Schools, clubs and parents want a first drone that a child can build as well as fly. They need a small radio-controlled drone with four propellers running inside a cage. It is sold as a kit that the buyer puts together at a table, without tools or solder. Electronics may come ready assembled.

It flies indoors, near people and furniture. The cage must keep the propellers off walls, furniture and a flat hand. The craft should hold its height when the pilot lets go of the stick, and the pilot must see which end is the front. Beginners land hard and often, so it should survive falls. A blocked propeller must not burn anything out.

The 2.4 GHz handset and the USB charger exist already and stay as they are. The charger serves one 3.7 V lithium cell through a keyed two-pole connector with 2.0 mm pitch. The battery must come out by hand for charging.

| Need | Target or limit |
|---|---|
| Volume | 100,000 a year |
| Size over everything | at most 125 x 125 x 35 mm |
| Flying mass | at most 40 g |
| Flight on one charge | 6 minutes |
| Full lift, battery nearly flat | at least 1.3 times the weight |
| Radio range | 30 m |
| Push on the power control | 10 N without damage |
| Flat fall on a hard floor | 1 m, and it flies again |
| Blocked propeller | safe under EN 62115 |
| Surroundings | dry rooms, 5 to 35 °C |
| Factory cost, without handset and charger | at most 7 US dollars |

# The design

**What the brief asks of each rotor**

At the 40 g limit, 1.3 times the weight is 52 gf, or 13 gf a rotor. I allow 12% for losses in the cage, so each propeller must lift 13 / 0.88 = 14.8 gf in free air. The other hard cases are a 10 N push on the power control and a 1 m fall.

**1. One flat cage with a spine**

Four separate ring guards are the obvious alternative. With 38.5 mm propellers and 1.6 mm of air, they need 4 x π x 41.7 = 524 mm of guard wall. One rounded square, 110 mm wide with 22.5 mm corners, needs 401 mm. I take the square.

A 22 mm wide spine runs from nose to tail and holds the electronics. A bay on each side holds two rotors. The rotors stand 64 mm apart, and their tips clear the spine wall by 1.6 mm. Lattices close the bays above and below, with 1.2 mm and 1.6 mm bars.

**2. Direct drive by brushed motors**

Brushless motors need six transistors each, 24 in all. Brushed ones need four in all, and the cost limit decides for them. Gears would allow larger, slower propellers, but they add a gear pair, a shaft and bearings at every rotor.

I choose 6 x 15 mm coreless motors, rated at 0.3 mN·m and good for 0.5 at peak.

- **Lift:** I estimate 16.4 gf a rotor at peak torque and 40,000 rpm. Four give 4 x 16.4 x 0.88 = 58 gf.
- **Mass:** the planned mass is 32.5 g, but the pieces with these walls add up to about 36 g, so I size for 36 g.
- **Hover:** torque follows thrust, so hovering takes 0.5 x 36/58 = 0.31 mN·m. My fuller estimate is just under 0.32, which is 6% above the rating.
- **A larger motor:** scaled by volume, a 7 x 16 mm motor weighs 1.45 times as much. Four add 3.2 g and use up most of the mass allowance. The 6% stays open, as at 40 g it would grow to 1.06 x 40/36 = 1.18, or 18% over.

Two propellers turn each way, like hands on each diagonal, so their torques cancel. One or two pips under the blades match pips on the frame, so the builder can pair them.

**3. A cell that comes out without opening the craft**

Inside the spine, a 7 mm cell, the board and its plugged sockets would stack to 7 + 0.8 + 4.2 + 1.0 = 13.0 mm. There is 11.7 mm, and the shell would have to come off at every charge. The cell therefore hangs below, in two hoops.

It slides in from the tail to a stop. A leaning foam pad presses it down, and a detent ramped both ways drops behind it, so a pull frees it.

The cell holds 250 mAh. At an estimated 2.3 A in hover it lasts 0.25 / 2.3 x 60 = 6.5 minutes. A 350 mAh cell would add about 2.8 g and raise the hover torque to about 14% over the rating. The cell sits 3 mm forward of the middle, and the board's centre 3 mm behind it.

**4. Pods that are motor mounts, feet and springs**

Each motor is pushed down into a pod, onto a ledge. Four ribs grip the can, 5.9 mm across near the top and 6.0 mm at the ledge. Peak torque asks only 0.5 mN·m / 3 mm = 0.17 N of friction. Thrust pulls the motor up, so a cap with two loops snaps over lugs on the pod. Three slots let air at the can.

The pods are also the feet, and the diagonal arms are the landing springs. I estimate that 25 N on the deck bends the arms by 5.7 mm and brings their roots to yield. The cradle touches the floor only at 6.8 mm. A 6 mm blend and a cheek inside the spine back each root.

**5. Leads with plugs already on them**

The motor leads lie in a 1.3 mm channel in each arm, below the blades. A 4.25 mm wide plug cannot pass the 1.2 mm slit into the spine. So the slit is open upward, the lead is laid in, and a tongue of the upper shell closes it. All four sockets have one pin-out, so a plug in the wrong socket keeps its polarity.

The cell's leads bow out under the spine. Their slack lets the plug go in and out with the cell in place.

**6. A shell that closes and opens by hand**

Screws would need a tool, so ten snaps hold the shell. Each barb bites 0.45 mm behind a window sill. Its underside slopes by 35°, which draws the shell down and lets go when a fingernail prises at the 1.2 mm gap under the tail. A push on the key and a pull on the cell's plug both load the frame away from the shell, so a 6.1 mm high wall ties the two tail snaps together.

The dark lens shows only from ahead, and from above only the key near the tail would tell the ends apart. An orange band of 0.4 mm foam therefore covers the first 20 mm of the deck, 20 mm wide, and wraps both front corners, 5.7 mm high. Notches clear the lens and the snap pads. It adds less than 0.1 g.

**7. One board, one key**

The 60 x 18 x 0.8 mm board is screwed to four bosses at the factory, so the gyro cannot shift. It carries:

- the controller, gyro, barometer and radio;
- one MOSFET a motor, with a shunt by which the controller limits the motor to 0.9 A and cuts a blocked one within 20 ms;
- a quarter-wave wire aerial, 300 / 2.44 / 4 = 31 mm long.

The barometer breathes through foam and four windows in the spine walls. The key sits on a tactile switch, 0.2 mm below the deck.

**Making it at 100,000 a year**

- **Lower frame, upper shell, caps, key, lens:** injection-moulded ABS, with walls mostly 0.9 to 1.1 mm. The tall walls have draft. Where the mould's halves shut on each other through a window, the edges lean by 3°. The frame needs two slides and the shell four.
- **Propellers:** injection-moulded PA6, one mould for each hand.
- **Pads, nose band:** die-cut foam with adhesive on one face.
- **Board:** four-layer FR4.
- **Bought:** motors, cell, connectors, switch and 1.4 x 4 mm tapping screws. The motor plugs are rated 1 A for 0.9 A, and the cell's plug 9 A for 3.6 A.

**Assembly and service**

1. The factory solders the board, presses the key on and screws the board into the frame.
2. The builder pushes in the motors, snaps on the caps and presses on the propellers, matching the pips.
3. The leads go into channels and slits, and the plugs into their sockets.
4. The foam goes under the deck, the lens into the nose from inside and the orange band over the nose. The shell snaps on.
5. The pad goes on its seat, then the cell slides in and is plugged in.

The board and the motors do not block each other, so a craft built whole at the factory can take motors, caps and propellers before the board. Changing a propeller means prising off the shell. Changing the cell does not.

**Check against the brief**

| Target | Verdict |
|---|---|
| 100,000 a year | not shown; moulding and die cutting suit it, but cavities and cycle times must be worked out, also for 400,000 caps |
| Size | met: 111.3 x 111.3 x 31.4 mm over the snap pads and the nose band, within 125 x 125 x 35 mm |
| Mass | not shown as drawn: 32.5 g planned, about 36 g with these walls, but the model has the board bare, so the mass of its chips must be checked; open too with the finer lattices, tray and bumper: at 40 g the flight would shrink to 6.5 / (40/36)^1.5 = 5.5 minutes, so the other mouldings must shed what these add |
| 6 minutes | to be tested; 6.5 minutes to an empty cell leaves little reserve, as 6 minutes take 2.3 x 0.1 = 0.23 Ah, 92% of the cell; if less is usable at 2.3 A, the craft must get lighter or the cell larger |
| Lift 1.3 | to be tested; an estimated 53 gf on a sagging cell is 1.5 times 36 g, but only 1.33 times 40 g, before the finer lattices cost thrust |
| 30 m range, height hold | to be tested |
| 10 N on the key | to be tested, with the spine's bending and the tail snaps |
| 1 m fall | missed: at the 40 g limit it brings 0.04 x 9.8 x 1 = 0.39 J; the arms take ½ x 25 x 0.0057 = 0.07 J before yield, a fall of about 0.2 m; a soft bumper under the cradle must take the other 0.32 J before they yield and pass the push round the cell into the spine, its size to be worked out and drop-tested |
| Blocked propeller | to be tested |
| Dry rooms | met for dryness, with no seals; 5 to 35 °C to be tested |
| Guarding | met for walls and flat furniture in gentle contact: the blade tips reach 32 + 19.25 = 51.3 mm from the middle, the skirt 55 mm; its bending in a crash is to be tested; missed for knobs and corners slim enough to enter the lattice; a flat hand is to be tested |
| No tools | met: the builder's joints are snaps, presses, plugs and adhesive pads; whether a child's hands can push them home is to be tested |
| Visible front | to be tested: the orange band marks the nose from ahead, from the side and from above; how far off a child can tell it in flight is to be tested |
| Battery out by hand | to be tested: an estimated 2 N frees the detent, and the pad's friction adds to it |
| Handset and charger | 2.4 GHz radio, single 3.7 V cell and 2.0 mm pitch agree; whether the BT2.0 plug mates with the charger is open: its connector type, polarity and current must be confirmed, or the plug and socket changed; pairing to be tested |
| Cost | not costed; brushed motors, direct drive, four MOSFETs and snaps serve it, but a priced parts list must show 7 dollars before release |

One weak spot stays open:

- The motors hover above their rated torque, which costs life. Lighter mouldings or a larger motor must bring them within it.

I do not accept these:
- The lattice openings are about 18 mm wide, so a finger can reach a blade. Both lattices must keep out a child's finger and slim furniture, and bear a pressing hand; the mass and thrust this costs must be worked out against lift and flight time.
- The guard bars are thin.
- The cell lies open to knocks from below. A stiff tray must shield it, as a dented lithium cell can catch fire; its thickness and its hold on the spine must be worked out together with the bumper, and its mass counts too.
- The arms yield before the cradle touches the floor.

The model that follows does not have the finer lattices, the tray, the bumper or the lighter other mouldings yet. All four hold up its release: please order no moulds until they are drawn and tested.

design.py (build123d, millimetres) builds the pieces and their assembly, and ends with product, the parts list, where each made piece names the folder of its shop programs. Its other words: bodies: what moves as one, the first standing still; joins: how the copies of a body hold; joints: a tree, each at 0 in the pose drawn; holds_by: the pair that keeps a setting, or hand, or load; stops: copies that meet at the end of a range; cables: drawn only; order: each copy with the way it comes from, and how far; show: about six seconds of the product at work; yearly: how many are made in a year; spec: the ratings, loads, sizes and flows of such a product; drives: what moves each axis; balances: it walks, flies, swims or balances. Part 1 of 2:

FILE: design.py
"""Caged mini quadcopter. The nose points to -x; the craft stands on its four motor pods."""

import functools
from math import atan2, cos, degrees, hypot, radians, sin, sqrt, tan

from build123d import *


# Body
PLAN = 110
HEIGHT = 31
CORNER_AT = 32.5  # centres of the corners and of the bays' round ends
CROWN_R = 380
BELLY = 17.5  # underside, flat in the middle and rising toward the sides
BELLY_FLAT = 30
BELLY_R = 140
SHELL, WALL = 0.9, 0.9  # walls of the upper shell and of the lower frame
RIB = 1.1
INNER_R = 0.4
PLAY = 0.2  # between two mouldings, each good to 0.1
SKIRT_DRAFT = 1
DRAFT = 0.6
SHUT_OFF = 3  # lean of a window's edge, where the mould's halves shut on each other
EDGE_R = 0.7
BAY_R = 21.3

# Lattices: nearly one pattern above and below
SPINE = 11  # half the width of the spine
BAR_FIRST = 12.5
BAR_PITCH = 20
BAR_ROOT, BAR_RIM = 10.5, 54
NODE_Y = (BAR_ROOT + BAR_RIM) / 2
FORK_Y = 32
FORK_ROOT = 15.5
FORK_R = 1.2
UPPER_BAR = 1.2
UPPER_BAR_R = 0.35
LOWER_BAR = 1.6
LOWER_BAR_HIGH = 0.9
MESH_R = 0.25

# Rim and snaps
RING_GAP = 0.2
RING_HIGH, RING_TOP = 1.6, 21  # along the sides the ring's top is flat
SNAP_AT = 29
PAD_WIDE, PAD_PROUD, PAD_FROM, PAD_TO = 10, 0.5, 19.3, 23
CATCH_WIDE, CATCH_FROM, CATCH_HIGH = 6, 20.3, 1.1
SIDE_CATCH_FROM = 20.9  # the side windows stand 0.6 higher, so that a full wall runs under them
TAB_WIDE, TAB_THICK, TAB_TOP = 6.5, 1.0, 23.6
CORNER_TAB_WIDE = 4
BARB, BARB_LAND, BARB_SLOPE = 0.45, 0.1, 35  # the sloped underside draws the shell down, and lets go when it is prised
BARB_WIDE = 5.2
GUIDE_WIDE, GUIDE_PROUD = 0.6, 0.3

# Spine
POST_D, POST_TOP = 1.8, 27
POST_Y = SPINE + POST_D / 4
PANEL_WIDE, PANEL_PROUD = 6.5, 0.4
LEDGE_WIDE, LEDGE_PROUD, LEDGE_FROM = 11, 1.1, 21.3
VENT_AT, VENT_WIDE, VENT_FROM, VENT_TO = 18.3, 3.7, 21.3, 23
SILL_PROUD = 0.7
SLIT_WIDE, SLIT_TOP = 1.2, 23.5  # open upward and closed by a tongue, so that a lead with its plug can be laid in
HOOP_AT, HOOP_WIDE, HOOP_BOTTOM, HOOP_THICK = 4.4, 4.4, 7.3, 1.0  # the width holds at the belly
RAMP_LONG, RAMP_DROP = 2, 1  # lead-in at the rear of each hoop
STOP_WIDE, STOP_DEEP, STOP_GUSSET = 9, 5.5, 6.5
LIP_WIDE, NAIL_GAP = 10, 1.2
AIR_HOLES, AIR_HOLE_WIDE = [(-49.5, -28.5), (35, 50.5)], 16
CHEEK_AT, CHEEK_LONG, CHEEK_TOP = 8.7, 2.8, 23.5
DETENT_LONG, DETENT_WIDE, DETENT_SLOT = 11.5, 6, 1
DETENT_BARB, DETENT_BARB_WIDE, DETENT_RAMP, DETENT_SLOPE = 0.8, 3, 2.2, 30  # 2 N pull the cell past it
SEAT_SLOPE, SEAT_CLEAR = 16, 0.25  # the pad leans, so that the cell passes under its rear edge

# Arms, measured along the diagonal from the centre of the craft. They are the springs of the landing gear, and the cradle is their bump stop.
ARM_WIDE, ARM_BLEND = 3.1, 6
CHANNEL_WIDE, CHANNEL_FLOOR = 1.3, 1
ARM_ROOT, ARM_TOP, ARM_KNEE = 13, 21, 17
ARM_SWEEP = [(28, 14.8), (34, 10.7)]
NECK_FLOOR = 2.2  # solid depth under the channel at the root
PINCH_AT, PINCH_R, PINCH_GAP = 22, 0.6, 0.9  # two beads grip the pair of leads
ARM_TOE = (40, 2.2)
STAY_WIDE, STAY_FOOT, WEB_DEEP = 1.4, 14.5, 2

# Pods and caps
ROTOR_AT = 32
POD_R = 4.45
GRIP_RIB, GRIP, GRIP_LEAD, LEDGE_R = 0.6, 0.1, 2.5, 2.1  # four ribs grip the can against its torque, with air all round it
SLOT_WIDE, SLOT_TOP, FOOT_HIGH = 2.7, 9, 1.3
LUG_WIDE, LUG_PROUD, LUG_FROM, LUG_TO = 2.4, 0.62, 12.9, 15.7
CAP_R, CAP_THICK, CAP_HOLE, CAP_NOTCH, CAP_NOTCH_AT = 4.5, 1.0, 3.6, 1.5, 2.2
LOOP_WIDE, LOOP_THICK, LOOP_WINDOW, LOOP_BAR, LOOP_TOP = 4.8, 0.9, 2.7, 1.1, 18.7
LOOP_LEAD = 0.3  # lead-in at the loops' ends

# 0615 coreless motor
MOTOR_D, MOTOR_LONG, MOTOR_Z = 6, 15, 2.9
SHAFT_D, SHAFT_OUT = 0.8, 5
CRUSH = 0.1  # interference across the flats of a propeller's bore
PRESS = 0.06  # interference of a plain round seat

# Propeller
PROP_Z = 19.6
HUB_D, HUB_HIGH, HUB_R, BLADE_Z = 3.7, 4.3, 1.2, 2.3
DIMPLE_D, DIMPLE_DEEP = 0.9, 0.3
PROP_R, BLADE_ROOT = 19.25, 1.1
# At this pitch and camber the blades take the motor's 0.5 mN m at 40,000 rpm and lift 16.4 gf in free air.
ROOT_ANGLE, TIP_ANGLE, CAMBER = 22, 5.5, 0.055
BLADE_EDGE = 0.3
# Stations of a blade: radius, leading edge, trailing edge, thickness. Its middle is as thin as the shop moulds nylon
BLADE = [(BLADE_ROOT, 1.35, -1.35, 1.0), (3.5, 2.1, -2.2, 0.9), (6.5, 2.8, -3.0, 0.8), (10, 3.3, -3.6, 0.7), (13.5, 3.2, -3.5, 0.65),
         (16.1, 2.7, -2.8, 0.55), (18, 1.8, -1.9, 0.45), (18.85, 1.1, -1.1, 0.35), (PROP_R, 0.45, -0.45, BLADE_EDGE)]
# One pip under each clockwise blade and two under each anticlockwise one match those beside the pods
PIPS, PIP_D, PIP_HIGH, PIP_AT, PIP_PITCH = {-1: 1, 1: 2}, 0.9, 0.2, 3.5, 1.5

# Key, lens and nose band
KEY_AT, KEY_SIDE, KEY_THICK, KEY_R, KEY_GAP, KEY_TRAVEL = 23.5, 7.2, 1.5, 1.2, 0.4, 0.25
KEY_SOCKET, KEY_RIB, KEY_RIB_LONG, KEY_EARS, KEY_EAR_WIDE = 2.5, 0.6, 1.2, 9.6, 2.4
KEY_GRIP = 0.06  # interference across its ribs
KEY_PLAY = 0.5  # over the ears, so that the deck never holds the switch down
SIGN_R, SIGN_LINE, SIGN_DEEP = 2.4, 0.5, 0.2
LENS_Z, LENS_D, LENS_FLANGE, LENS_PROUD = 23, 6.2, 7.2, 0.3
BAND_BACK, BAND_FROM, BAND_TO, BAND_WIDE, BAND_THICK = -35, 20.5, 26.2, 20, 0.4  # it keeps to the solid deck, and at the corners below the rounded edge

# Flight board and what plugs into it
BOARD_FROM, BOARD_TO, BOARD_WIDE, BOARD_THICK, BOARD_R, BOARD_Z = -27, 33, 18, 0.8, 1.5, 21.5
SCREW_IN, SCREW_D, SCREW_LONG, SCREW_HOLE, SCREW_PILOT, BOSS_D = 2.7, 1.4, 4, 1.6, 1.1, 3.2
SOCKET_X, SOCKET_Y = 16, 6
CELL_SOCKET_AT = 30
HATCH_LONG, HATCH_WIDE = 5.6, 7.4
BAROMETER_AT = 7
AERIAL_AT, AERIAL_LONG, AERIAL_HOLE = -25, 31, 0.6
# Molex PicoBlade 53047 and BT2.0 headers: pitch, long, wide, high, pin, hole in the board, body's offset from the pins
PICOBLADE = (1.25, 4.25, 3.2, 4.2, 0.3, 0.5, 0.45)
BT2 = (2.0, 5.9, 3.6, 6.0, 1.0, 1.2, 0)
SOCKET_WALL, SOCKET_FLOOR, PLUG_GRIP, PLUG_HEAD, CELL_PLUG_HEAD = 0.45, 1.2, 0.02, 1.0, 3
SWITCH_SIDE, SWITCH_BODY, SWITCH_HIGH, PLUNGER_D = 6, 3.5, 7, 3.5  # PTS645 tactile switch, 6 x 6 x 7
CELL_LONG, CELL_WIDE, CELL_THICK, CELL_R = 32, 17, 7, 1.5  # a 701730 pouch with its protection circuit
CELL_AT, CELL_PLAY = -3, 1  # the cell balances the board; pouches vary in length and width
FOAM_R, CELL_PAD, BAROMETER_PAD = 1, (4, 14, 3), (8, 8, 8)
LEAD_D, CELL_LEAD_D, CELL_LEAD_R = 0.5, 1.1, 4
CHANNEL_WAY = [(41.4, 2.6), (40.4, 5.2), (38.3, 8.4), (35, 12.6), (28.8, 16.4), (22, 19), (19, 20.7)]

LOW = (Align.CENTER, Align.CENTER, Align.MIN)
SIDES = (1, -1)
UP, DOWN = [0, 0, 1], [0, 0, -1]
QUARTERS = [(sx, sy) for sx in SIDES for sy in SIDES]
POD_AT = hypot(ROTOR_AT, ROTOR_AT)
BOARD_TOP = BOARD_Z + BOARD_THICK
CELL_Z = HOOP_BOTTOM + HOOP_THICK
CAP_RECESS = MOTOR_Z + MOTOR_LONG + PLAY / 2 - BELLY
SCREWS = [(x, sy * (BOARD_WIDE / 2 - SCREW_IN)) for x in (BOARD_FROM + SCREW_IN, BOARD_TO - SCREW_IN) for sy in SIDES]
# Each snap's place, whose own x points out of the rim, and the height of its window's sill
SNAPS = [(Rot(0, 0, turn) * Pos(0, along), SIDE_CATCH_FROM if turn % 180 else CATCH_FROM) for turn in (0, 90, 180, 270) for along in (-SNAP_AT, 0, SNAP_AT) if along or turn % 180]
ARMS = [Rot(0, 0, turn) for turn in (45, 135, 225, 315)]
ROTORS = [("front left", (-1, -1), -1, 134), ("rear left", (1, -1), 1, 144), ("rear right", (1, 1), -1, 143), ("front right", (-1, 1), 1, 54)]


def lean(high, angle=DRAFT):
    return high * tan(radians(angle))


def skirt(z):
    """Half the body's outside width at a height."""
    return PLAN / 2 + lean(HEIGHT - z, SKIRT_DRAFT)


RING_OUT = skirt(CATCH_FROM) - SHELL - RING_GAP
SPINE_FOOT = SPINE + lean(HEIGHT - BELLY)
SPINE_ROOM = SPINE - WALL - lean(HEIGHT - BELLY - WALL)
SLIT_MOUTH = SLIT_WIDE + 2 * lean(HEIGHT - BELLY - WALL)
LENS_SEAT = skirt(LENS_Z + LENS_FLANGE / 2) - SHELL
LIP_END = skirt(BELLY) + PAD_PROUD / 2
BARB_RISE = lean(BARB, BARB_SLOPE)
SEAT_LONG = 2 * HOOP_AT - HOOP_WIDE
HOOP_KNEE = HOOP_WIDE / 2 - lean(BELLY - HOOP_BOTTOM, SHUT_OFF) - RAMP_LONG
# A cap's loops splay: height of their ends, and their inner radius just above the lead-in
LOOP_END = LUG_FROM - PLAY - LOOP_BAR - BELLY
LOOP_FOOT = CAP_R + lean(-LOOP_END - LOOP_LEAD, SHUT_OFF)
# Middle of the cell pad's seat. The pad's rear edge clears the cell, and its front edge is squeezed by 0.85.
SEAT_Z = CELL_Z + CELL_THICK + SEAT_CLEAR + CELL_PAD[2] * cos(radians(SEAT_SLOPE)) - CELL_PAD[0] / 2 * sin(radians(SEAT_SLOPE))


def outline(half):
    """The rounded square in plan."""
    with BuildSketch() as plan:
        RectangleRounded(2 * half, 2 * half, half - CORNER_AT)
    return plan.sketch


def section(points, plane=Plane.XZ):
    with BuildSketch(plane) as face:
        with BuildLine():
            Polyline(points, close=True)
        make_face()
    return face.sketch


def rib(x, y, long, wide, z0, z1):
    """A drafted block that is long x wide at z0 and narrows toward z1."""
    with BuildPart() as block:
        with BuildSketch(Plane((x, y, z0), x_dir=(1, 0, 0), z_dir=(0, 0, z1 - z0))):
            Rectangle(long, wide)
        extrude(amount=abs(z1 - z0), taper=DRAFT)
    return block.part


def four_ways(shapes):
    """What is drawn for the +x, +y corner, in all four corners."""
    right = [*shapes, *(shape.mirror(Plane.YZ) for shape in shapes)]
    return [*right, *(shape.mirror(Plane.XZ) for shape in right)]


@functools.cache
def crown(inset):
    """All that lies under the deck's surface, lowered by inset."""
    with BuildPart() as barrel:
        with BuildSketch(Plane.YZ):
            with Locations((0, HEIGHT - CROWN_R)):
                Circle(CROWN_R - inset)
        extrude(amount=PLAN, both=True)
    return barrel.part


@functools.cache
def belly(lift=0):
    """All that lies under the belly's surface, raised by lift."""
    z, end = BELLY + lift, PLAN / 2 + 2
    top = z + BELLY_R - sqrt(BELLY_R**2 - (end - BELLY_FLAT) ** 2)
    with BuildPart() as under:
        with BuildSketch(Plane.YZ):
            with BuildLine():
                Line((-BELLY_FLAT, z), (BELLY_FLAT, z))
                for s in SIDES:
                    TangentArc((s * BELLY_FLAT, z), (s * end, top), tangent=(s, 0))
                    Polyline((s * end, top), (s * PLAN, top), (s * PLAN, -HEIGHT))
                Line((-PLAN, -HEIGHT), (PLAN, -HEIGHT))
            make_face()
        extrude(amount=PLAN, both=True)
    return under.part


@functools.cache
def hull(inset):
    """The drafted and crowned body, or the room that a wall of inset leaves in it."""
    start = BELLY - 1 - inset
    with BuildPart() as body:
        extrude(Pos(0, 0, start) * outline(skirt(start) - inset), amount=HEIGHT + 1 - start, taper=SKIRT_DRAFT)
        add(crown(inset), mode=Mode.INTERSECT)
    return body.part


def lattice_bars(wide, arms):
    """Diamonds over the rotors and a fork at mid-bay. Below, the arms take the place of the first bar, and stays that of half the third."""
    a, b, c = (BAR_FIRST + k * BAR_PITCH for k in range(3))
    root = (a + BAR_PITCH * (FORK_ROOT - BAR_ROOT) / (BAR_RIM - BAR_ROOT), FORK_ROOT)
    bars = [((b, BAR_ROOT), (a, BAR_RIM)), ((c, BAR_ROOT), (b, BAR_RIM)), ((0, FORK_Y), (a, BAR_RIM)), ((0, FORK_Y), root)]
    bars += [(((b + c) / 2, NODE_Y), (c, BAR_RIM))] if arms else [((b, BAR_ROOT), (c, BAR_RIM)), ((a, BAR_ROOT), (b, BAR_RIM))]
    with BuildSketch() as net:
        for sx, sy in QUARTERS:
            for (x0, y0), (x1, y1) in bars:
                with Locations((sx * (x0 + x1) / 2, sy * (y0 + y1) / 2)):
                    SlotCenterToCenter(hypot(x1 - x0, y1 - y0), wide, rotation=degrees(atan2(sy * (y1 - y0), sx * (x1 - x0))))
    return net.sketch


def meshes(bays, bar, corner_r=0, arms=False):
    """The openings that the bars leave in the bays."""
    with BuildSketch() as holes:
        add(bays)
        add(lattice_bars(bar, arms), mode=Mode.SUBTRACT)
    out = []
    for face in holes.faces().filter_by(lambda f: f.area > bar**2):
        at_fork = lambda v: hypot(v.X, abs(v.Y) - FORK_Y) < 2 * bar and abs(v.Y) < FORK_Y + bar / 2
        if corner_r:
            face = face.fillet_2d(corner_r, [v for v in face.vertices() if not at_fork(v)])
        if fork := face.vertices().filter_by(at_fork):
            face = face.fillet_2d(FORK_R, fork)
        out.append(face)
    return Sketch(out)


def deck_bays():
    with BuildSketch() as bays:
        with Locations((0, CORNER_AT), (0, -CORNER_AT)):
            SlotCenterToCenter(2 * CORNER_AT, 2 * BAY_R)
    return bays.sketch


def snap_pad():
    """The raised frame round a catch window."""
    z = (PAD_FROM + PAD_TO) / 2
    with BuildPart() as pad:
        with BuildSketch(Plane.YZ.offset(skirt(z) - PAD_PROUD)):
            with Locations((0, z)):
                RectangleRounded(PAD_WIDE + PAD_PROUD, PAD_TO - PAD_FROM + PAD_PROUD, 2 * PAD_PROUD)
        extrude(amount=2 * PAD_PROUD, taper=25)
    return pad.part


@functools.cache
def make_upper_shell():
    with BuildPart() as inside:
        add(hull(SHELL))
        fillet(inside.faces().sort_by(Axis.Z)[-1].edges(), INNER_R)
        # Guide ribs above each snap tab
        face = skirt(TAB_TOP) - SHELL
        for y in (-(TAB_WIDE - GUIDE_WIDE) / 2, (TAB_WIDE - GUIDE_WIDE) / 2):
            add([snap * rib(face, y, 2 * GUIDE_PROUD + 0.15, GUIDE_WIDE + 0.15, HEIGHT, TAB_TOP + PLAY) for snap, _ in SNAPS], mode=Mode.SUBTRACT)
        # Tongues that close the lead slits from above
        add(four_ways([rib(SPINE, SPINE - WALL, SLIT_MOUTH - PLAY, 2 * WALL, HEIGHT, SLIT_TOP)]), mode=Mode.SUBTRACT)

    with BuildPart() as shell:
        add(hull(0))
        fillet(shell.faces().sort_by(Axis.Z)[-1].edges(), EDGE_R)
        add([snap * snap_pad() for snap, _ in SNAPS])
        add(inside.part, mode=Mode.SUBTRACT)
        add(belly(), mode=Mode.SUBTRACT)
        # Bays and lattices
        extrude(meshes(deck_bays(), UPPER_BAR, MESH_R), amount=2 * HEIGHT, dir=(0, 0, 1), mode=Mode.SUBTRACT)
        deck = shell.faces().filter_by(lambda f: f.bounding_box().max.Z > HEIGHT - 0.01).sort_by(SortBy.AREA)[-1]
        fillet([e for w in deck.inner_wires() for e in w.edges()], UPPER_BAR_R)
        # Catch windows
        with Locations(*[snap * Pos(PLAN / 2, 0, sill) for snap, sill in SNAPS]):
            Box(3, CATCH_WIDE, CATCH_HIGH, align=LOW, mode=Mode.SUBTRACT)
        # Opening for the key
        with BuildSketch(Plane.XY.offset(HEIGHT)):
            with Locations((KEY_AT, 0)):
                RectangleRounded(KEY_SIDE + 2 * KEY_GAP, KEY_SIDE + 2 * KEY_GAP, KEY_R + KEY_GAP)
        extrude(amount=2 * WALL, both=True, mode=Mode.SUBTRACT)
        # Countersunk hole for the lens
        nose, r = -skirt(LENS_Z), LENS_D / 2
        bore = section([(nose + 2, 0), (nose + 2, r), (nose + 0.4, r), (nose - 0.4, r + 1.1), (nose - 0.4, 0)], Plane.XY.offset(LENS_Z))
        revolve(bore, Axis((0, 0, LENS_Z), (1, 0, 0)), mode=Mode.SUBTRACT)
    return shell.part


def arm_side(start, floor=0):
    """The arm in side view. With a floor's thickness it is the channel, which is open above, and below at the pod."""
    mid, bend = [(s + 0.6 * floor, z + 0.8 * floor) for s, z in ARM_SWEEP]
    toe = (ARM_TOE[0] - 0.2 * floor, ARM_TOE[1] + 2 * floor)
    foot = [(toe[0], -1), (POD_AT, -1)] if floor else [(POD_AT, toe[1])]
    root, knee = [(s, BELLY + (NECK_FLOOR if floor else 0)) for s in (start, ARM_KNEE)]
    with BuildSketch(Plane.XZ) as side:
        with BuildLine():
            ThreePointArc(knee, mid, bend)
            Polyline(bend, toe, *foot, (POD_AT, BELLY + floor), (POD_AT - POD_R - 1, BELLY + floor), (start, ARM_TOP + floor), root, knee)
        make_face()
    return side.sketch


def arm_slab(wide):
    """A slab along the arm: upright above the belly, drafted below it."""
    w, foot = wide / 2, wide / 2 - lean(BELLY + 1)
    with BuildPart() as slab:
        extrude(section([(-foot, -1), (foot, -1), (w, BELLY), (w, HEIGHT), (-w, HEIGHT), (-w, BELLY)], Plane.YZ), amount=PLAN, dir=(1, 0, 0))
    return slab.part


def pod_radius(z):
    return POD_R - lean(BELLY - z)


@functools.cache
def channel():
    """The way for the motor leads, from the spine wall into the pod."""
    with BuildPart() as way:
        extrude(arm_side(hypot(SPINE, SPINE), CHANNEL_FLOOR), amount=ARM_WIDE, both=True)
        add(arm_slab(CHANNEL_WIDE), mode=Mode.INTERSECT)
        with Locations((PINCH_AT, 0)), GridLocations(0, PINCH_GAP + 2 * PINCH_R, 1, 2):
            Cylinder(PINCH_R, HEIGHT, align=LOW, mode=Mode.SUBTRACT)
    return way.part


def bore_radius(z):
    """A pod's inside beside its slots, where it narrows toward the ledge"""
    return pod_radius(SLOT_TOP) - WALL - lean(SLOT_TOP - z, SHUT_OFF)


def pod_bore():
    """The room in a pod above its ledge. Above the slots it lies a wall's thickness inside the pod."""
    with BuildPart() as room:
        revolve(section([(0, MOTOR_Z), (bore_radius(MOTOR_Z), MOTOR_Z), (bore_radius(SLOT_TOP), SLOT_TOP), (POD_R - WALL, BELLY), (0, BELLY)]), Axis.Z)
    return Pos(POD_AT, 0) * room.part


@functools.cache
def arm_with_pod():
    """One arm along x, with its pod."""
    on_pod, axis = Plane.XZ.shift_origin((POD_AT, 0, 0)), Axis((POD_AT, 0, 0), (0, 0, 1))
    r, ring, under = MOTOR_D / 2, pod_radius(MOTOR_Z) - WALL, FOOT_HIGH
    # Three slots let air at the can; the ledge runs on behind them and ties the feet together.
    with BuildPart() as slots:
        revolve(section([(1, SLOT_TOP), (1, MOTOR_Z), (bore_radius(MOTOR_Z), MOTOR_Z), (bore_radius(under), under), (1, under), (1, -1), (POD_R + 1, -1), (POD_R + 1, SLOT_TOP)], on_pod), axis)
        wide = SLOT_WIDE + 2 * lean(SLOT_TOP / 2)
        add(rib(POD_AT, 0, wide, 4 * POD_R, -1, BELLY) + rib(POD_AT + POD_R, 0, 2 * POD_R, wide, -1, BELLY), mode=Mode.INTERSECT)
    with BuildPart() as lugs:
        out = POD_R + LUG_PROUD
        revolve(section([(r, LUG_FROM), (out, LUG_FROM), (out, (LUG_FROM + LUG_TO) / 2), (POD_R - 0.1, LUG_TO), (r, LUG_TO)], on_pod), axis)
        with Locations((POD_AT, 0, 0)):
            Box(LUG_WIDE, PLAN, PLAN, mode=Mode.INTERSECT)
    # A rib for the 6 mm can: it only guides at the stiff ledge, and grips under its lead-in, where the slit pod springs and lets the core strip
    with BuildPart() as grip_rib:
        grip, wall = r - GRIP / 2, POD_R - WALL + 0.1
        extrude(section([(wall, MOTOR_Z), (r, MOTOR_Z), (grip, BELLY - GRIP_LEAD), (grip + 0.35, BELLY - 0.3), (wall, BELLY - 0.3)]), amount=GRIP_RIB, both=True)
        add(rib(r, 0, POD_R, GRIP_RIB, MOTOR_Z, BELLY), mode=Mode.INTERSECT)
    with BuildPart() as arm:
        extrude(arm_side(ARM_ROOT), amount=ARM_WIDE, both=True)
        add(arm_slab(ARM_WIDE), mode=Mode.INTERSECT)
        revolve(section([(0, 0), (pod_radius(0), 0), (POD_R, BELLY), (0, BELLY)], on_pod), axis)
        add(lugs.part)
        add(pod_bore(), mode=Mode.SUBTRACT)
        revolve(section([(0, 0), (ring - 0.05, 0), (ring - 0.1, under), (LEDGE_R, under), (LEDGE_R + 0.1, MOTOR_Z), (0, MOTOR_Z)], on_pod), axis, mode=Mode.SUBTRACT)
        add(slots.part, mode=Mode.SUBTRACT)
        with Locations((POD_AT, 0)), PolarLocations(0, 4, 45):
            add(grip_rib.part)
    return arm.part


def pod_braces():
    """Two stays from the +x, +y pod to the lattice, and the web under the bar that crosses its arm."""
    root, node = Vector(BAR_FIRST + BAR_PITCH, BAR_ROOT), Vector(BAR_FIRST + BAR_PITCH / 2, NODE_Y)
    top, under, long = BELLY + LOWER_BAR_HIGH - 0.2, BELLY - 0.3, (node - root).length
    stay = lambda end: [(POD_R - 0.6, STAY_FOOT), (POD_R, STAY_FOOT), (POD_R + 2, under - 0.3), (end, under), (end, top), (POD_R + 2.5, top), (POD_R + 0.5, BELLY), (POD_R - 0.6, BELLY)]
    web = [(0, under - 0.1), (0.7 * long, BELLY - WEB_DEEP), (long + STAY_WIDE, under - 0.3), (long + STAY_WIDE, BELLY + 0.5), (0, BELLY + 0.5)]
    pod, heading = Pos(ROTOR_AT, ROTOR_AT), degrees(atan2((node - root).Y, (node - root).X))
    braces = []
    for place, side in ((pod, stay(node.X + BAR_PITCH - ROTOR_AT)), (pod * Rot(0, 0, 180), stay(ROTOR_AT - node.X)), (Pos(root) * Rot(0, 0, heading), web)):
        with BuildPart() as brace:
            extrude(section(side), amount=STAY_WIDE, both=True)
            add(arm_slab(STAY_WIDE), mode=Mode.INTERSECT)
        braces.append(place * brace.part)
    return braces


def root_blend():
    """The fillet between the +x, +y arm and the spine wall, on the side that carries the landing load."""
    wall, flank = SPINE, ARM_WIDE / 2 - 0.1
    corner, run = Vector(wall - flank * sqrt(2), wall), lean(ARM_BLEND, 22.5)
    start, end = corner - Vector(run, 0), corner + Vector(run, run) / sqrt(2)
    with BuildPart() as blend:
        with BuildSketch(Plane.XY.offset(BELLY)):
            with BuildLine():
                TangentArc(start, end, tangent=(1, 0))
                Polyline(end, corner + Vector(0.3, -0.1), start)
            make_face()
        extrude(amount=ARM_TOP - BELLY, dir=(lean(0.5), -lean(1), 1))
        extrude(ARMS[0] * arm_side(ARM_ROOT), amount=2 * ARM_WIDE, both=True, mode=Mode.INTERSECT)
    return blend.part


def tab_side():
    """A rim tab in side view; above the ring it leans away from the skirt."""
    inner = RING_OUT - TAB_THICK
    return section([(inner, BELLY), (RING_OUT, BELLY), (RING_OUT, BELLY + RING_HIGH), (RING_OUT - 0.2, TAB_TOP), (inner + lean(TAB_TOP - BELLY), TAB_TOP)])


def tail_wall():
    """Between the tail's two snaps the ring is as high as their tabs, so that they hold the spine to the deck against the key and the cell's plug."""
    with BuildPart() as wall:
        extrude(tab_side(), amount=SNAP_AT, both=True)
        # Webs close the crevices behind the two posts
        add([rib(RING_OUT - POST_D + TAB_THICK / 2, sy * POST_Y, TAB_THICK, POST_D - PLAY, BELLY, TAB_TOP) for sy in SIDES])
    return wall.part


def snap_tab(sill):
    """A rim tab, whose barb bears on the inner edge of its window's sill."""
    root, face = RING_OUT - 0.3, RING_OUT + RING_GAP
    tip, land, head = face + BARB, sill + BARB_RISE + BARB_LAND, sill + CATCH_HIGH - 0.05
    barb = [(root, BELLY), (RING_OUT, BELLY), (RING_OUT, sill - lean(RING_GAP, BARB_SLOPE)), (tip, sill + BARB_RISE), (tip, land), (root, land + (head - land) * (tip - root) / BARB)]
    half, foot = BARB_WIDE / 2, BARB_WIDE / 2 + lean(sill + BARB_RISE - BELLY, SHUT_OFF)
    flanks = [(-foot, BELLY), (foot, BELLY), (half, sill + BARB_RISE), (half, TAB_TOP), (-half, TAB_TOP), (-half, sill + BARB_RISE)]
    with BuildPart() as hook:
        extrude(section(barb), amount=BARB_WIDE, both=True)
        extrude(section(flanks, Plane.YZ), amount=PLAN, both=True, mode=Mode.INTERSECT)
    with BuildPart() as tab:
        extrude(tab_side(), amount=TAB_WIDE, both=True)
        add(rib(RING_OUT, 0, TAB_WIDE, TAB_WIDE, BELLY, HEIGHT), mode=Mode.INTERSECT)
        add(hook.part)
    return tab.part


def hoop_side(x, lift=0):
    """All that lies above a hoop's underside, raised by lift. It tapers downward, and at the rear it dips as a ramp for the cell."""
    z, drop = HOOP_BOTTOM + lift, RAMP_DROP if lift else RAMP_DROP / 2
    edge = lambda side, high: (x + side * (HOOP_WIDE / 2 - lean(BELLY - high, SHUT_OFF)), high)
    with BuildPart() as above:
        extrude(section([edge(-1, z), (x + HOOP_KNEE, z), edge(1, z - drop), edge(1, HEIGHT), edge(-1, HEIGHT)]), amount=2 * SPINE, both=True)
    return above.part


def hoop_room(x):
    """The inside of one hoop of the cell cradle, which runs up through the floor."""
    foot, head = SPINE_ROOM - lean(BELLY + WALL), SPINE - WALL
    with BuildPart() as room:
        extrude(section([(-foot, 0), (foot, 0), (head, HEIGHT), (-head, HEIGHT)], Plane.YZ.offset(x)), amount=HOOP_WIDE, both=True)
        add(hoop_side(x, HOOP_THICK), mode=Mode.INTERSECT)
    return room.part


def pips(hand):
    """The marks of one hand, in a row along x; they stand PIP_HIGH below z = 0."""
    with BuildPart() as marks:
        with Locations(*[(k * PIP_PITCH, 0, -PIP_HIGH) for k in range(PIPS[hand])]):
            Cone(PIP_D / 2 - 0.1, PIP_D / 2, 2.5 * PIP_HIGH, align=LOW)
    return marks.part


@functools.cache
def make_lower_frame():
    with BuildSketch() as bays:
        add(outline(RING_OUT - WALL))
        Rectangle(PLAN, 2 * SPINE_FOOT, mode=Mode.SUBTRACT)
    with BuildPart() as grid:
        extrude(outline(RING_OUT - WALL / 2), amount=HEIGHT)
        Box(PLAN, 2 * SPINE, PLAN, mode=Mode.SUBTRACT)
        extrude(meshes(bays.sketch, LOWER_BAR, arms=True), amount=HEIGHT, dir=(0, 0, 1), mode=Mode.SUBTRACT)
        add(belly(LOWER_BAR_HIGH), mode=Mode.INTERSECT)
    with BuildPart() as ring:
        extrude(outline(RING_OUT) - outline(RING_OUT - WALL), amount=HEIGHT)
        add(belly(RING_HIGH), mode=Mode.INTERSECT)
        split(bisect_by=Plane.XY.offset(RING_TOP), keep=Keep.BOTTOM)

    with BuildPart() as spine:
        extrude(section([(-SPINE_FOOT, BELLY), (SPINE_FOOT, BELLY), (SPINE, HEIGHT), (-SPINE, HEIGHT)], Plane.YZ), amount=RING_OUT, both=True)
        add(rib(0, 0, 2 * RING_OUT - 0.5, PLAN, BELLY, HEIGHT), mode=Mode.INTERSECT)
        # Panel and ledge at mid-length, sills under the rear vents, posts at the corners
        add(rib(0, 0, PANEL_WIDE, 2 * (SPINE_FOOT + PANEL_PROUD), LEDGE_FROM, HEIGHT))
        with Locations((0, 0, LEDGE_FROM)):
            Box(LEDGE_WIDE, 2 * (SPINE + LEDGE_PROUD), WALL, align=LOW)
        with Locations((VENT_AT, 0, VENT_FROM - WALL)):
            Box(VENT_WIDE, 2 * (SPINE + SILL_PROUD), WALL, align=LOW)
        with BuildSketch(Plane.XY.offset(BELLY)):
            with Locations(*[(sx * (RING_OUT - POST_D), sy * POST_Y) for sx, sy in QUARTERS]):
                Circle(POST_D / 2)
        extrude(amount=POST_TOP - BELLY, taper=DRAFT)
        add(crown(SHELL), mode=Mode.INTERSECT)

    with BuildPart() as frame:
        add([grid.part, ring.part])
        add([snap * snap_tab(sill) for snap, sill in SNAPS])
        corner = hypot(CORNER_AT, CORNER_AT) + RING_OUT - CORNER_AT
        add([arm * rib(corner - TAB_THICK / 2 - RING_GAP, 0, TAB_THICK, CORNER_TAB_WIDE, BELLY, TAB_TOP) for arm in ARMS])
        add(belly(), mode=Mode.SUBTRACT)
        add(spine.part)
        add([arm * arm_with_pod() for arm in ARMS])
        add(four_ways([*pod_braces(), root_blend()]))
        add([arm * channel() for arm in ARMS], mode=Mode.SUBTRACT)
        # Room for the board
        floor = BELLY + WALL
        with BuildSketch(Plane.YZ) as trough:
            Polygon((-SPINE_ROOM, floor), (SPINE_ROOM, floor), (SPINE - WALL, HEIGHT), (WALL - SPINE, HEIGHT), align=None)
            fillet(trough.vertices().group_by(Axis.Y)[0], INNER_R)
        extrude(amount=RING_OUT - WALL, both=True, mode=Mode.SUBTRACT)
        with BuildSketch(Plane.YZ):
            add(trough.sketch_local)
            Rectangle(PLAN, 2 * (BELLY + RING_HIGH), mode=Mode.SUBTRACT)
        extrude(amount=PLAN, both=True, mode=Mode.SUBTRACT)
        add(tail_wall())
        # Cheeks back the wall at the arms' roots and guide the board
        wall, cheek = SPINE - WALL / 2, BOARD_WIDE / 2 + PLAY
        side = section([(wall, BELLY + WALL / 2), (wall, CHEEK_TOP), (cheek + 0.65, CHEEK_TOP), (cheek + 0.05, BOARD_TOP), (cheek, BELLY + WALL / 2)], Plane.YZ)
        add(four_ways([Solid.extrude(side.face(), (2 * SPINE, 0, 0)) & rib(CHEEK_AT, 0, CHEEK_LONG, PLAN, BELLY, HEIGHT)]))
        # Lead slits and vents
        add(four_ways([rib(SPINE, SPINE - WALL / 2, SLIT_MOUTH, 2.5 * WALL, HEIGHT, BELLY + NECK_FLOOR)]), mode=Mode.SUBTRACT)
        with Locations((VENT_AT, 0, VENT_FROM), (-VENT_AT, 0, VENT_FROM)):
            Box(VENT_WIDE, 3 * SPINE, VENT_TO - VENT_FROM, align=LOW, mode=Mode.SUBTRACT)
        # Seat for the cell's pad, between the hoops
        add(rib(0, 0, SEAT_LONG + 2 * WALL, 2 * SPINE, BELLY, SEAT_Z + lean(SEAT_LONG / 2, SEAT_SLOPE) + WALL))
        under_seat = [(-SEAT_LONG, SEAT_Z - lean(SEAT_LONG, SEAT_SLOPE)), (SEAT_LONG / 2, SEAT_Z + lean(SEAT_LONG / 2, SEAT_SLOPE)), (SEAT_LONG / 2, HOOP_BOTTOM), (-SEAT_LONG, HOOP_BOTTOM)]
        extrude(section(under_seat), amount=CELL_PAD[1] / 2 + CELL_PLAY / 2, both=True, mode=Mode.SUBTRACT)
        # Cell cradle: the floor is open above each hoop
        for x in (HOOP_AT, -HOOP_AT):
            add(rib(x, 0, 2 * HOOP_WIDE, 2 * SPINE_FOOT, BELLY, 0) & hoop_side(x))
            add(hoop_room(x), mode=Mode.SUBTRACT)
            side = (CELL_WIDE + CELL_PLAY) / 2
            guide = SPINE_ROOM + WALL / 2 - side
            add([rib(x + HOOP_KNEE - RIB / 2, sy * (side + guide / 2), RIB, guide, CELL_Z, CELL_Z + CELL_THICK - 2) for sy in SIDES])
        # Stop for the cell, on two gussets
        stop = CELL_AT - (CELL_LONG + RIB + CELL_PLAY) / 2
        add(rib(stop, 0, RIB, STOP_WIDE, BELLY, BELLY - STOP_DEEP))
        gusset = [(stop, BELLY), (stop, BELLY - STOP_DEEP + 0.3), (stop - STOP_GUSSET, BELLY - 0.3), (stop - STOP_GUSSET, BELLY)]
        for sy in SIDES:
            add(Pos(0, sy * (STOP_WIDE / 2 - RIB)) * (Solid.extrude(section(gusset, Plane.XZ.offset(RIB)).face(), (0, 2 * RIB, 0)) & rib(0, 0, PLAN, RIB, BELLY, HOOP_BOTTOM)))
        # A detent in the floor drops behind the cell; it is ramped both ways, so that a pull frees it
        foot, hook, rise = CELL_AT + (CELL_LONG + CELL_PLAY) / 2, CELL_Z + CELL_THICK - DETENT_BARB, lean(DETENT_RAMP, DETENT_SLOPE)
        tip, long = foot - DETENT_RAMP, DETENT_RAMP + DETENT_LONG
        with BuildSketch(Plane.XY.offset(BELLY)):
            with Locations((tip + long, 0)):
                Rectangle(long + DETENT_SLOT, DETENT_WIDE + 2 * DETENT_SLOT, align=(Align.MAX, Align.CENTER))
                Rectangle(long, DETENT_WIDE, align=(Align.MAX, Align.CENTER), mode=Mode.SUBTRACT)
        extrude(amount=WALL, mode=Mode.SUBTRACT)
        back = foot + 0.3 + DETENT_RAMP
        barb = section([(tip, BELLY), (tip + 0.05, hook + rise), (foot, hook), (foot + 0.3, hook), (back, hook + rise), (back + 0.05, BELLY)], Plane.XZ.offset(DETENT_WIDE))
        add(Solid.extrude(barb.face(), (0, 2 * DETENT_WIDE, 0)) & rib(0, 0, PLAN, DETENT_BARB_WIDE, BELLY, HOOP_BOTTOM))
        # Hatch for the cell's socket, and windows that cool the board and save weight
        with BuildSketch(Plane.XY.offset(BELLY)):
            with Locations((CELL_SOCKET_AT, 0)):
                RectangleRounded(HATCH_LONG, HATCH_WIDE, WALL)
            for start, end in AIR_HOLES:
                with Locations(((start + end) / 2, 0)):
                    RectangleRounded(end - start, AIR_HOLE_WIDE, 2)
        extrude(amount=WALL, mode=Mode.SUBTRACT)
        # Lip under the tail's skirt, with a gap for the fingernail that parts the shells
        ledge, heel = BELLY - NAIL_GAP, RING_OUT - RIB
        lip = [(heel - 0.1, BELLY), (heel, ledge - WALL), (LIP_END, ledge - WALL), (LIP_END, ledge), (RING_OUT, ledge), (RING_OUT, BELLY)]
        extrude(section(lip), amount=LIP_WIDE / 2, both=True)
        # Bosses for the board's 1.4 mm tapping screws
        pilot, taper = SCREW_PILOT / 2, lean(BOARD_Z - BELLY) / 2
        with Locations(*[(x, y, BELLY) for x, y in SCREWS]):
            Cone(BOSS_D / 2 + 2 * taper, BOSS_D / 2, BOARD_Z - BELLY, align=LOW)
            add(Solid.revolve(section([(0, 0), (pilot - taper, 0), (pilot + taper, BOARD_Z - BELLY - 0.3), (pilot + 0.2, BOARD_Z - BELLY), (0, BOARD_Z - BELLY)]).face(), 360, Axis.Z), mode=Mode.SUBTRACT)
        # Each rotor's hand is marked under the bar beside its pod
        for _, (sx, sy), hand, _ in ROTORS:
            node = Vector(sx * (BAR_FIRST + 1.5 * BAR_PITCH), sy * NODE_Y)
            way = Vector(sx * BAR_PITCH, sy * (BAR_ROOT - BAR_RIM)).normalized()
            add(Plane(node + way * PIP_AT + Vector(0, 0, BELLY), way, (0, 0, 1)) * pips(hand))
        # Wall that traps the lens, with a lead-in for its flange
        backing = rib(WALL + PLAY + RIB / 2 - LENS_SEAT, 0, RIB, LENS_FLANGE, BELLY + WALL / 2, LENS_Z + LENS_D / 2)
        add(backing.chamfer(0.45, None, [backing.edges().group_by(Axis.Z)[-1].sort_by(Axis.X)[0]]))
    return frame.part


def make_motor_cap():
    """Its origin is the centre of the pod's top."""
    can, top, bar = CAP_RECESS, CAP_RECESS + CAP_THICK, LOOP_END + LOOP_BAR
    end, shoulder = LOOP_END, LOOP_TOP - BELLY
    flare = lean(-end)
    with BuildPart() as cap:
        # Two loops that hook over the pod's lugs
        revolve(section([(CAP_R - 0.5, 0), (CAP_R, 0), (LOOP_FOOT, end + LOOP_LEAD), (LOOP_FOOT + LOOP_LEAD, end), (LOOP_FOOT + LOOP_THICK, end), (CAP_R + LOOP_THICK, shoulder - 0.4), (CAP_R + LOOP_THICK - 0.4, shoulder), (CAP_R - 0.5, shoulder)]), Axis.Z)
        add(rib(0, 0, LOOP_WIDE + 2 * flare, 4 * CAP_R, end, top), mode=Mode.INTERSECT)
        add(rib(0, 0, LOOP_WINDOW + 2 * flare, 4 * CAP_R, top, bar), mode=Mode.SUBTRACT)
        # Lid with a recess for the 6 mm can
        with BuildSketch(Plane.XZ) as lid:
            Polygon((CAP_HOLE / 2, can), ((MOTOR_D + PLAY) / 2, can), (MOTOR_D / 2 + 0.3, 0), (CAP_R, 0), (CAP_R, top), (CAP_HOLE / 2, top), align=None)
            fillet(lid.vertices().group_by(Axis.X)[-1].sort_by(Axis.Y)[-1], EDGE_R)
        revolve(axis=Axis.Z)
        with BuildSketch():
            SlotCenterToCenter(2 * CAP_NOTCH_AT, CAP_NOTCH)
        extrude(amount=top, mode=Mode.SUBTRACT)
    return cap.part


def blade_slope(r):
    """Rise of the blade's chord for each millimetre across."""
    root, tip = tan(radians(ROOT_ANGLE)), tan(radians(TIP_ANGLE))
    return root + (tip - root) * (r - BLADE_ROOT) / (PROP_R - BLADE_ROOT)


def blade_line(r, lead, trail, share):
    """A point (y, z) of the camber line, at a share of the chord from the trailing edge."""
    y = trail + share * (lead - trail)
    return y, BLADE_Z + y * blade_slope(r) + 4 * share * (1 - share) * CAMBER * (lead - trail)


def blade_section(r, lead, trail, thick):
    """A thin cambered plate with a land at each edge."""
    at = lambda share, up: Vector(blade_line(r, lead, trail, share)) + Vector(0, up / 2)
    with BuildSketch(Plane.YZ.offset(r)) as foil:
        with BuildLine():
            Line(at(1, BLADE_EDGE), at(1, -BLADE_EDGE))
            ThreePointArc(at(1, -BLADE_EDGE), at(0.5, -thick), at(0, -BLADE_EDGE))
            Line(at(0, -BLADE_EDGE), at(0, BLADE_EDGE))
            ThreePointArc(at(0, BLADE_EDGE), at(0.5, thick), at(1, BLADE_EDGE))
        make_face()
    return foil.sketch


def propeller(hand):
    """Lifts when it turns the way of its hand."""
    with BuildPart() as blade:
        loft([blade_section(*row) for row in BLADE])
        r, lead, trail, thick = BLADE[1]
        y, z = blade_line(r, lead, trail, 0.5)
        add(Pos(r, y, z - thick / 2) * pips(hand))
        if hand < 0:
            mirror(about=Plane.XZ, mode=Mode.REPLACE)
    with BuildPart() as prop:
        with BuildSketch(Plane.XZ) as hub:
            Rectangle(HUB_D / 2, HUB_HIGH, align=Align.MIN)
            fillet(hub.vertices().group_by(Axis.X)[-1].sort_by(Axis.Y)[-1], HUB_R)
        revolve(axis=Axis.Z)
        with PolarLocations(0, 2):
            add(blade.part)
        # Three flats grip the 0.8 mm shaft, whose tip seats on the floor and keeps the hub off the cap
        room = (SHAFT_D + CRUSH) / 2
        with BuildSketch():
            Circle(room)
            RegularPolygon((SHAFT_D - CRUSH) / 2, 3, major_radius=False, mode=Mode.INTERSECT)
        extrude(amount=MOTOR_Z + MOTOR_LONG + SHAFT_OUT - PROP_Z, mode=Mode.SUBTRACT)
        Cone(room + 0.25, room - 0.25, 0.5, align=LOW, mode=Mode.SUBTRACT)
        # Dimple in the dome
        with Locations((0, 0, HUB_HIGH - DIMPLE_DEEP)):
            Cylinder(DIMPLE_D / 2, DIMPLE_DEEP, align=LOW, mode=Mode.SUBTRACT)
    return prop.part


def make_propeller_ccw():
    return propeller(1)


def make_propeller_cw():
    """The other hand: a craft with four like propellers could not hold its heading."""
    return propeller(-1)


def make_power_key():
    """Its origin is the top of the switch's plunger."""
    with BuildPart() as key:
        with BuildSketch():
            RectangleRounded(KEY_SIDE, KEY_SIDE, KEY_R)
        extrude(amount=KEY_THICK)
        fillet(key.edges().group_by(Axis.Z)[-1], 0.2)
        # Socket for the 3.5 mm plunger, with three crush ribs where the plate backs its wall
        room = (PLUNGER_D + PLAY) / 2
        with BuildSketch():
            Circle(room + RIB)
            Circle(room, mode=Mode.SUBTRACT)
        extrude(amount=-KEY_SOCKET)
        crest = section([(0, 0), (KEY_RIB / 2, 0), (KEY_RIB / 2, -KEY_RIB_LONG), (0.1, -KEY_RIB_LONG - 0.4), (0, -KEY_RIB_LONG - 0.4)])
        with PolarLocations((PLUNGER_D - KEY_GRIP + KEY_RIB) / 2, 3):
            add(Solid.revolve(crest.face(), 360, Axis.Z))
        with Locations((0, 0, -KEY_SOCKET)):
            Cone(room + 0.25, room - 0.25, 0.5, align=LOW, mode=Mode.SUBTRACT)
        # Ears under the deck keep the key in
        with BuildSketch(Plane.XY.offset(HEIGHT - SHELL - KEY_PLAY - BOARD_TOP - SWITCH_HIGH)):
            Rectangle(KEY_EAR_WIDE, KEY_EARS)
            Circle(room + 0.5, mode=Mode.SUBTRACT)
        extrude(amount=-RIB)
        # Sunk power sign
        with BuildSketch(Plane.XY.offset(KEY_THICK)):
            SlotArc(Edge.make_circle(SIGN_R, start_angle=-140, end_angle=140), SIGN_LINE)
            with Locations((-SIGN_R * 0.7, 0)):
                SlotOverall(SIGN_R * 1.1, SIGN_LINE)
        extrude(amount=-SIGN_DEEP, mode=Mode.SUBTRACT)
    return key.part


def make_nose_lens():
    """A dummy lens; z points forward from the face of the flange that bears on the skirt."""
    r, front = (LENS_D + PRESS) / 2, SHELL + LENS_PROUD
    back = front - 0.4 - WALL
    with BuildPart() as lens:
        with BuildSketch(Plane.XZ):
            with BuildLine():
                Polyline((0, front - 0.2), (0, back), (r - RIB, back), (r - RIB + 0.1, -WALL), (LENS_FLANGE / 2, -WALL), (LENS_FLANGE / 2, 0), (r, 0), (r, front - 0.3),
                         (r - 0.3, front), (1.9, front), (1.7, front - 0.2), (1.3, front - 0.2), (1.1, front - 0.4))
                TangentArc((0, front - 0.2), (1.1, front - 0.4), tangent=(1, 0))
            make_face()
        revolve(axis=Axis.Z)
    return lens.part


# Places on the board. A header's own x runs through its two pins.
MOTOR_SOCKETS = [Pos(sx * SOCKET_X, sy * SOCKET_Y, BOARD_THICK) * Rot(0, 0, 90 - sy * 90) for sx, sy in QUARTERS]
CELL_SOCKET = Pos(CELL_SOCKET_AT, 0) * Rot(0, 0, 90) * Rot(0, 180, 0)


def make_flight_board():
    with BuildPart() as board:
        with BuildSketch():
            with Locations(((BOARD_FROM + BOARD_TO) / 2, 0)):
                RectangleRounded(BOARD_TO - BOARD_FROM, BOARD_WIDE, BOARD_R)
            with Locations(*SCREWS):
                Circle(SCREW_HOLE / 2, mode=Mode.SUBTRACT)
            for places, (pitch, *_, hole, _) in ((MOTOR_SOCKETS, PICOBLADE), ([CELL_SOCKET], BT2)):
                with Locations(*[tuple((place * Pos(s * pitch / 2, 0)).position)[:2] for place in places for s in SIDES]):
                    Circle(hole / 2, mode=Mode.SUBTRACT)
            with Locations((AERIAL_AT, 0)):
                Circle(AERIAL_HOLE / 2, mode=Mode.SUBTRACT)
        extrude(amount=BOARD_THICK)
    return board.part


def make_pad(long, wide, thick):
    with BuildPart() as pad:
        with BuildSketch():
            RectangleRounded(long, wide, FOAM_R)
        extrude(amount=thick)
    return pad.part


def make_cell_pad():
    return make_pad(*CELL_PAD)


def make_barometer_foam():
    return make_pad(*BAROMETER_PAD)


def make_nose_band():
    """It shows the front from the side and above. Notches, open below, clear the lens and the snap pads."""
    skins = []
    for thick in (BAND_THICK, 0):
        with BuildPart() as skin:
            add(hull(-thick))
            fillet(skin.faces().sort_by(Axis.Z)[-1].edges(), EDGE_R + thick)
        skins.append(skin.part)
    with BuildPart() as reach:
        with Locations((BAND_BACK, 0, BAND_FROM)):
            Box(PLAN, 2 * PLAN, BAND_TO - BAND_FROM, align=(Align.MAX, Align.CENTER, Align.MIN))
            Box(PLAN, BAND_WIDE, HEIGHT, align=(Align.MAX, Align.CENTER, Align.MIN))
        pad = (PAD_WIDE + 1, PAD_TO + 0.5)
        for y, (wide, top) in ((0, (LENS_FLANGE + 2, LENS_Z + LENS_D / 2 + 1)), (SNAP_AT, pad), (-SNAP_AT, pad)):
            with Locations((0, y, 0)):
                Box(4 * PLAN, wide, top, align=LOW, mode=Mode.SUBTRACT)
    with BuildPart() as band:
        add(skins[0])
        add(skins[1], mode=Mode.SUBTRACT)
        add(reach.part, mode=Mode.INTERSECT)
    return band.part


# Bought parts


def make_motor_can():
    """Steel shell, end cap, bearing tube with its two bushes, and sleeve magnet."""
    r, top, bush = MOTOR_D / 2, MOTOR_LONG, SHAFT_D / 2 + 0.02
    with BuildPart() as can:
        revolve(section([(0, 0), (r - 0.2, 0), (r, 0.2), (r, top - 0.2), (r - 0.2, top), (bush, top), (bush, top - 1.5), (0.6, top - 1.5), (0.6, 5.5), (bush, 5.5), (bush, 4), (1, 4), (1, 4.5),
                         (2.1, 4.5), (2.1, top - 1.5), (1, top - 1.5), (1, top - 0.5), (r - 0.3, top - 0.5), (r - 0.3, 1), (0, 1)]), Axis.Z)
    return can.part


def make_motor_rotor():
    """Shaft, commutator and hollow coil."""
    r, top = SHAFT_D / 2, MOTOR_LONG + SHAFT_OUT
    with BuildPart() as rotor:
        revolve(section([(0, 1.05), (r, 1.05), (r, 1.5), (0.8, 1.5), (0.8, 3), (2.55, 3), (2.55, 13.8), (2.25, 13.8), (2.25, 3.6), (0.8, 3.6), (0.8, 3.95), (r, 3.95), (r, top - 0.1), (r - 0.1, top), (0, top)]), Axis.Z)
    return rotor.part


def make_socket(pitch, long, wide, high, pin, hole, offset):
    with BuildPart() as socket:
        with Locations((0, offset)):
            Box(long, wide, high, align=LOW)
        with Locations((0, offset, SOCKET_FLOOR)):
            Box(long - 2 * SOCKET_WALL, wide - 2 * SOCKET_WALL, high, align=LOW, mode=Mode.SUBTRACT)
            Box(pitch / 2, wide, high, align=(Align.CENTER, Align.MIN, Align.MIN), mode=Mode.SUBTRACT)
        with Locations((-pitch / 2, 0, -2.2), (pitch / 2, 0, -2.2)):
            Cylinder(pin / 2, high + 1, align=LOW)
    return socket.part


def make_plug(pitch, long, wide, high, pin, hole, offset, head):
    """Drawn where it sits in its socket; the rib on one side is its key."""
    with BuildPart() as plug:
        with Locations((0, offset, SOCKET_FLOOR)):
            Box(long - 2 * SOCKET_WALL + PLUG_GRIP, wide - 2 * SOCKET_WALL + PLUG_GRIP, high - SOCKET_FLOOR, align=LOW)
            Box(pitch / 2 - 0.1, wide / 2, high - SOCKET_FLOOR, align=(Align.CENTER, Align.MIN, Align.MIN))
        with Locations((0, offset, high)):
            Box(long, wide, head, align=LOW)
        with Locations((-pitch / 2, 0), (pitch / 2, 0)):
            Cylinder(pin / 2, high - 1, align=LOW, mode=Mode.SUBTRACT)
    return plug.part

def make_switch_body():
    with BuildPart() as body:
        Box(SWITCH_SIDE, SWITCH_SIDE, SWITCH_BODY, align=LOW)
        with GridLocations(4.5, 0, 2, 1):
            Box(0.7, SWITCH_SIDE + 3, 0.3, align=LOW)
        revolve(section([(0, 2 - KEY_TRAVEL), (2.3, 2 - KEY_TRAVEL), (2.3, 3), (PLUNGER_D / 2 + 0.05, 3), (PLUNGER_D / 2 + 0.05, SWITCH_BODY), (0, SWITCH_BODY)]), Axis.Z, mode=Mode.SUBTRACT)
    return body.part


def make_switch_plunger():
    with BuildPart() as plunger:
        revolve(section([(0, 2), (2.25, 2), (2.25, 3), (PLUNGER_D / 2, 3), (PLUNGER_D / 2, SWITCH_HIGH), (0, SWITCH_HIGH)]), Axis.Z)
    return plunger.part


def make_cell():
    with BuildPart() as cell:
        Box(CELL_LONG, CELL_WIDE, CELL_THICK, align=LOW)
        fillet(cell.edges(), CELL_R)
    return cell.part


def make_board_screw():
    """Pan-head tapping screw with a cross recess."""
    r, head, high = SCREW_D / 2, 1.35, 1.15
    with BuildPart() as screw:
        revolve(section([(0, -SCREW_LONG), (0.15, -SCREW_LONG), (r, 1.1 - SCREW_LONG), (r, 0), (head, 0), (head, 0.65), (head - 0.4, high), (0, high)]), Axis.Z)
        with Locations((0, 0, high)), PolarLocations(0, 2, angular_range=180):
            Box(SCREW_D, 0.3, SCREW_D, mode=Mode.SUBTRACT)
    return screw.part


ON_BOARD = Pos(0, 0, BOARD_Z)


def on_axis(corner, z, angle=0):
    return Location((corner[0] * ROTOR_AT, corner[1] * ROTOR_AT, z), (0, 0, angle))


def motor_lead(corner, side, colour):
    """From the end cap, up the arm's channel, through the slit and in a bow into the plug. Side 1 takes the inner pin."""
    sx, sy = corner
    gap, bow = side * (LEAD_D / 2 + 0.01), 3.2 * LEAD_D
    along = lambda s, z, t=gap: ((s + t) / sqrt(2), (s - t) / sqrt(2), z)
    pin = Vector(SOCKET_X - side * PICOBLADE[0] / 2, SOCKET_Y, BOARD_TOP + PICOBLADE[3] + PLUG_HEAD)
    over = Vector(1, 0) if side > 0 else Vector(0.8, 0.6)
    riser = pin - over * 2 * bow
    u_turn = POD_AT - MOTOR_D / 2 + 1
    way = [(along(u_turn + bow + 0.1, MOTOR_Z, 2 * gap), DOWN), (along(u_turn, MOTOR_Z - bow - 0.1), (-1, -1, 0)),
           *[(along(s, z), None) for s, z in CHANNEL_WAY],
           ((SPINE + gap, SPINE - WALL / 2, SLIT_TOP - 1.15), (0, -1, 0.45)), ((SPINE + 0.1 + gap, SOCKET_Y + 1.8, SLIT_TOP + 0.5), None),
           *([] if side > 0 else [((riser.X - 1.9, riser.Y + 0.9, riser.Z - 2.4), None)]),
           (riser, UP), (pin - over * bow + Vector(0, 0, bow), over), (pin, DOWN)]
    flip = lambda p: [k * v for k, v in zip((sx, sy, 1), p)]
    return {"d": LEAD_D, "finish": f"{colour} plastic", "through": [["frame", flip(p), *([flip(heading)] if heading else [])] for p, heading in way]}


def cell_lead(side, colour):
    """It bows out under the spine; its slack lets the plug leave the socket while the cell is home"""
    y, plug, bow = side * BT2[0] / 2, BOARD_Z - BT2[3] - CELL_PLUG_HEAD, side * CELL_LEAD_R
    way = [([CELL_AT + CELL_LONG / 2, 3 * y, CELL_Z + CELL_THICK / 2], [1, 0, 0]), ([CELL_SOCKET_AT - CELL_LEAD_R, y + 2 * bow, plug - CELL_LEAD_R], [1, 0, 0]),
           ([CELL_SOCKET_AT, y + bow, plug - CELL_LEAD_R], [0, -side, 0]), ([CELL_SOCKET_AT, y, plug], UP)]
    return {"d": CELL_LEAD_D, "finish": f"{colour} plastic", "through": [["frame", p, heading] for p, heading in way]}


if __name__ == "__main__":
    can, rotor, cap = make_motor_can(), make_motor_rotor(), make_motor_cap()
    prop_cw, prop_ccw = make_propeller_cw(), make_propeller_ccw()
    socket, plug, screw = make_socket(*PICOBLADE), make_plug(*PICOBLADE, PLUG_HEAD), make_board_screw()
    cw, ccw = ROTORS[0::2], ROTORS[1::2]
    assembly = Compound(children=[
        Location((0, 0, 0)) * make_lower_frame(),  # Lower frame-1
        Location((0, 0, 0)) * make_upper_shell(),  # Upper shell-1
        *[on_axis(corner, MOTOR_Z) * can for _, corner, _, _ in cw],  # Motor CW
        *[on_axis(corner, MOTOR_Z) * can for _, corner, _, _ in ccw],  # Motor CCW
        *[on_axis(corner, MOTOR_Z) * rotor for _, corner, _, _ in cw],  # Motor rotor CW
        *[on_axis(corner, MOTOR_Z) * rotor for _, corner, _, _ in ccw],  # Motor rotor CCW
        *[arm * Pos(POD_AT, 0, BELLY) * cap for arm in ARMS],  # Motor cap
        *[on_axis(corner, PROP_Z, angle) * prop_cw for _, corner, _, angle in cw],  # Propeller CW
        *[on_axis(corner, PROP_Z, angle) * prop_ccw for _, corner, _, angle in ccw],  # Propeller CCW
        ON_BOARD * make_flight_board(),  # Flight board-1
        *[Location((x, y, BOARD_TOP)) * screw for x, y in SCREWS],  # Board screw
        *[ON_BOARD * place * socket for place in MOTOR_SOCKETS],  # Motor socket
        *[ON_BOARD * place * plug for place in MOTOR_SOCKETS],  # Motor plug
        ON_BOARD * CELL_SOCKET * make_socket(*BT2),  # Cell socket-1
        ON_BOARD * CELL_SOCKET * make_plug(*BT2, CELL_PLUG_HEAD),  # Cell plug-1
        Location((KEY_AT, 0, BOARD_TOP)) * make_switch_body(),  # Switch body-1
        Location((KEY_AT, 0, BOARD_TOP)) * make_switch_plunger(),  # Switch plunger-1
        Location((KEY_AT, 0, BOARD_TOP + SWITCH_HIGH)) * make_power_key(),  # Power key-1
        Location((BAROMETER_AT, 0, HEIGHT - SHELL - BAROMETER_PAD[2])) * make_barometer_foam(),  # Barometer foam-1
        Location((-LENS_SEAT, 0, LENS_Z), (0, -90, 0)) * make_nose_lens(),  # Nose lens-1
        Location((0, 0, 0)) * make_nose_band(),  # Nose band-1
        Location((CELL_AT, 0, CELL_Z)) * make_cell(),  # Cell-1
        Location((0, 0, SEAT_Z), (0, 180 - SEAT_SLOPE, 0)) * make_cell_pad(),  # Cell pad-1
    ])

HAND = {-1: "CW", 1: "CCW"}
LEAD_COLOURS = {-1: ("red", "blue"), 1: ("white", "black")}  # plus, minus
FOUR = (1, 2, 3, 4)
MOTOR = "coreless DC motor 0615 {}, 3.7 V 0.9 A, 45000 rpm, with 30 AWG leads"
SWITCH = "tactile switch PTS645 6 x 6 x 7 SMD, 12 V 50 mA, 2.6 N"
DRIVE_COPIES = {name: [f"{piece} {HAND[hand]}-{k // 2 + 1}" for piece in ("Motor", "Motor rotor", "Propeller")] for k, (name, _, hand, _) in enumerate(ROTORS)}

product = {
    "name": "Caged mini quadcopter",
    "yearly": 100000,
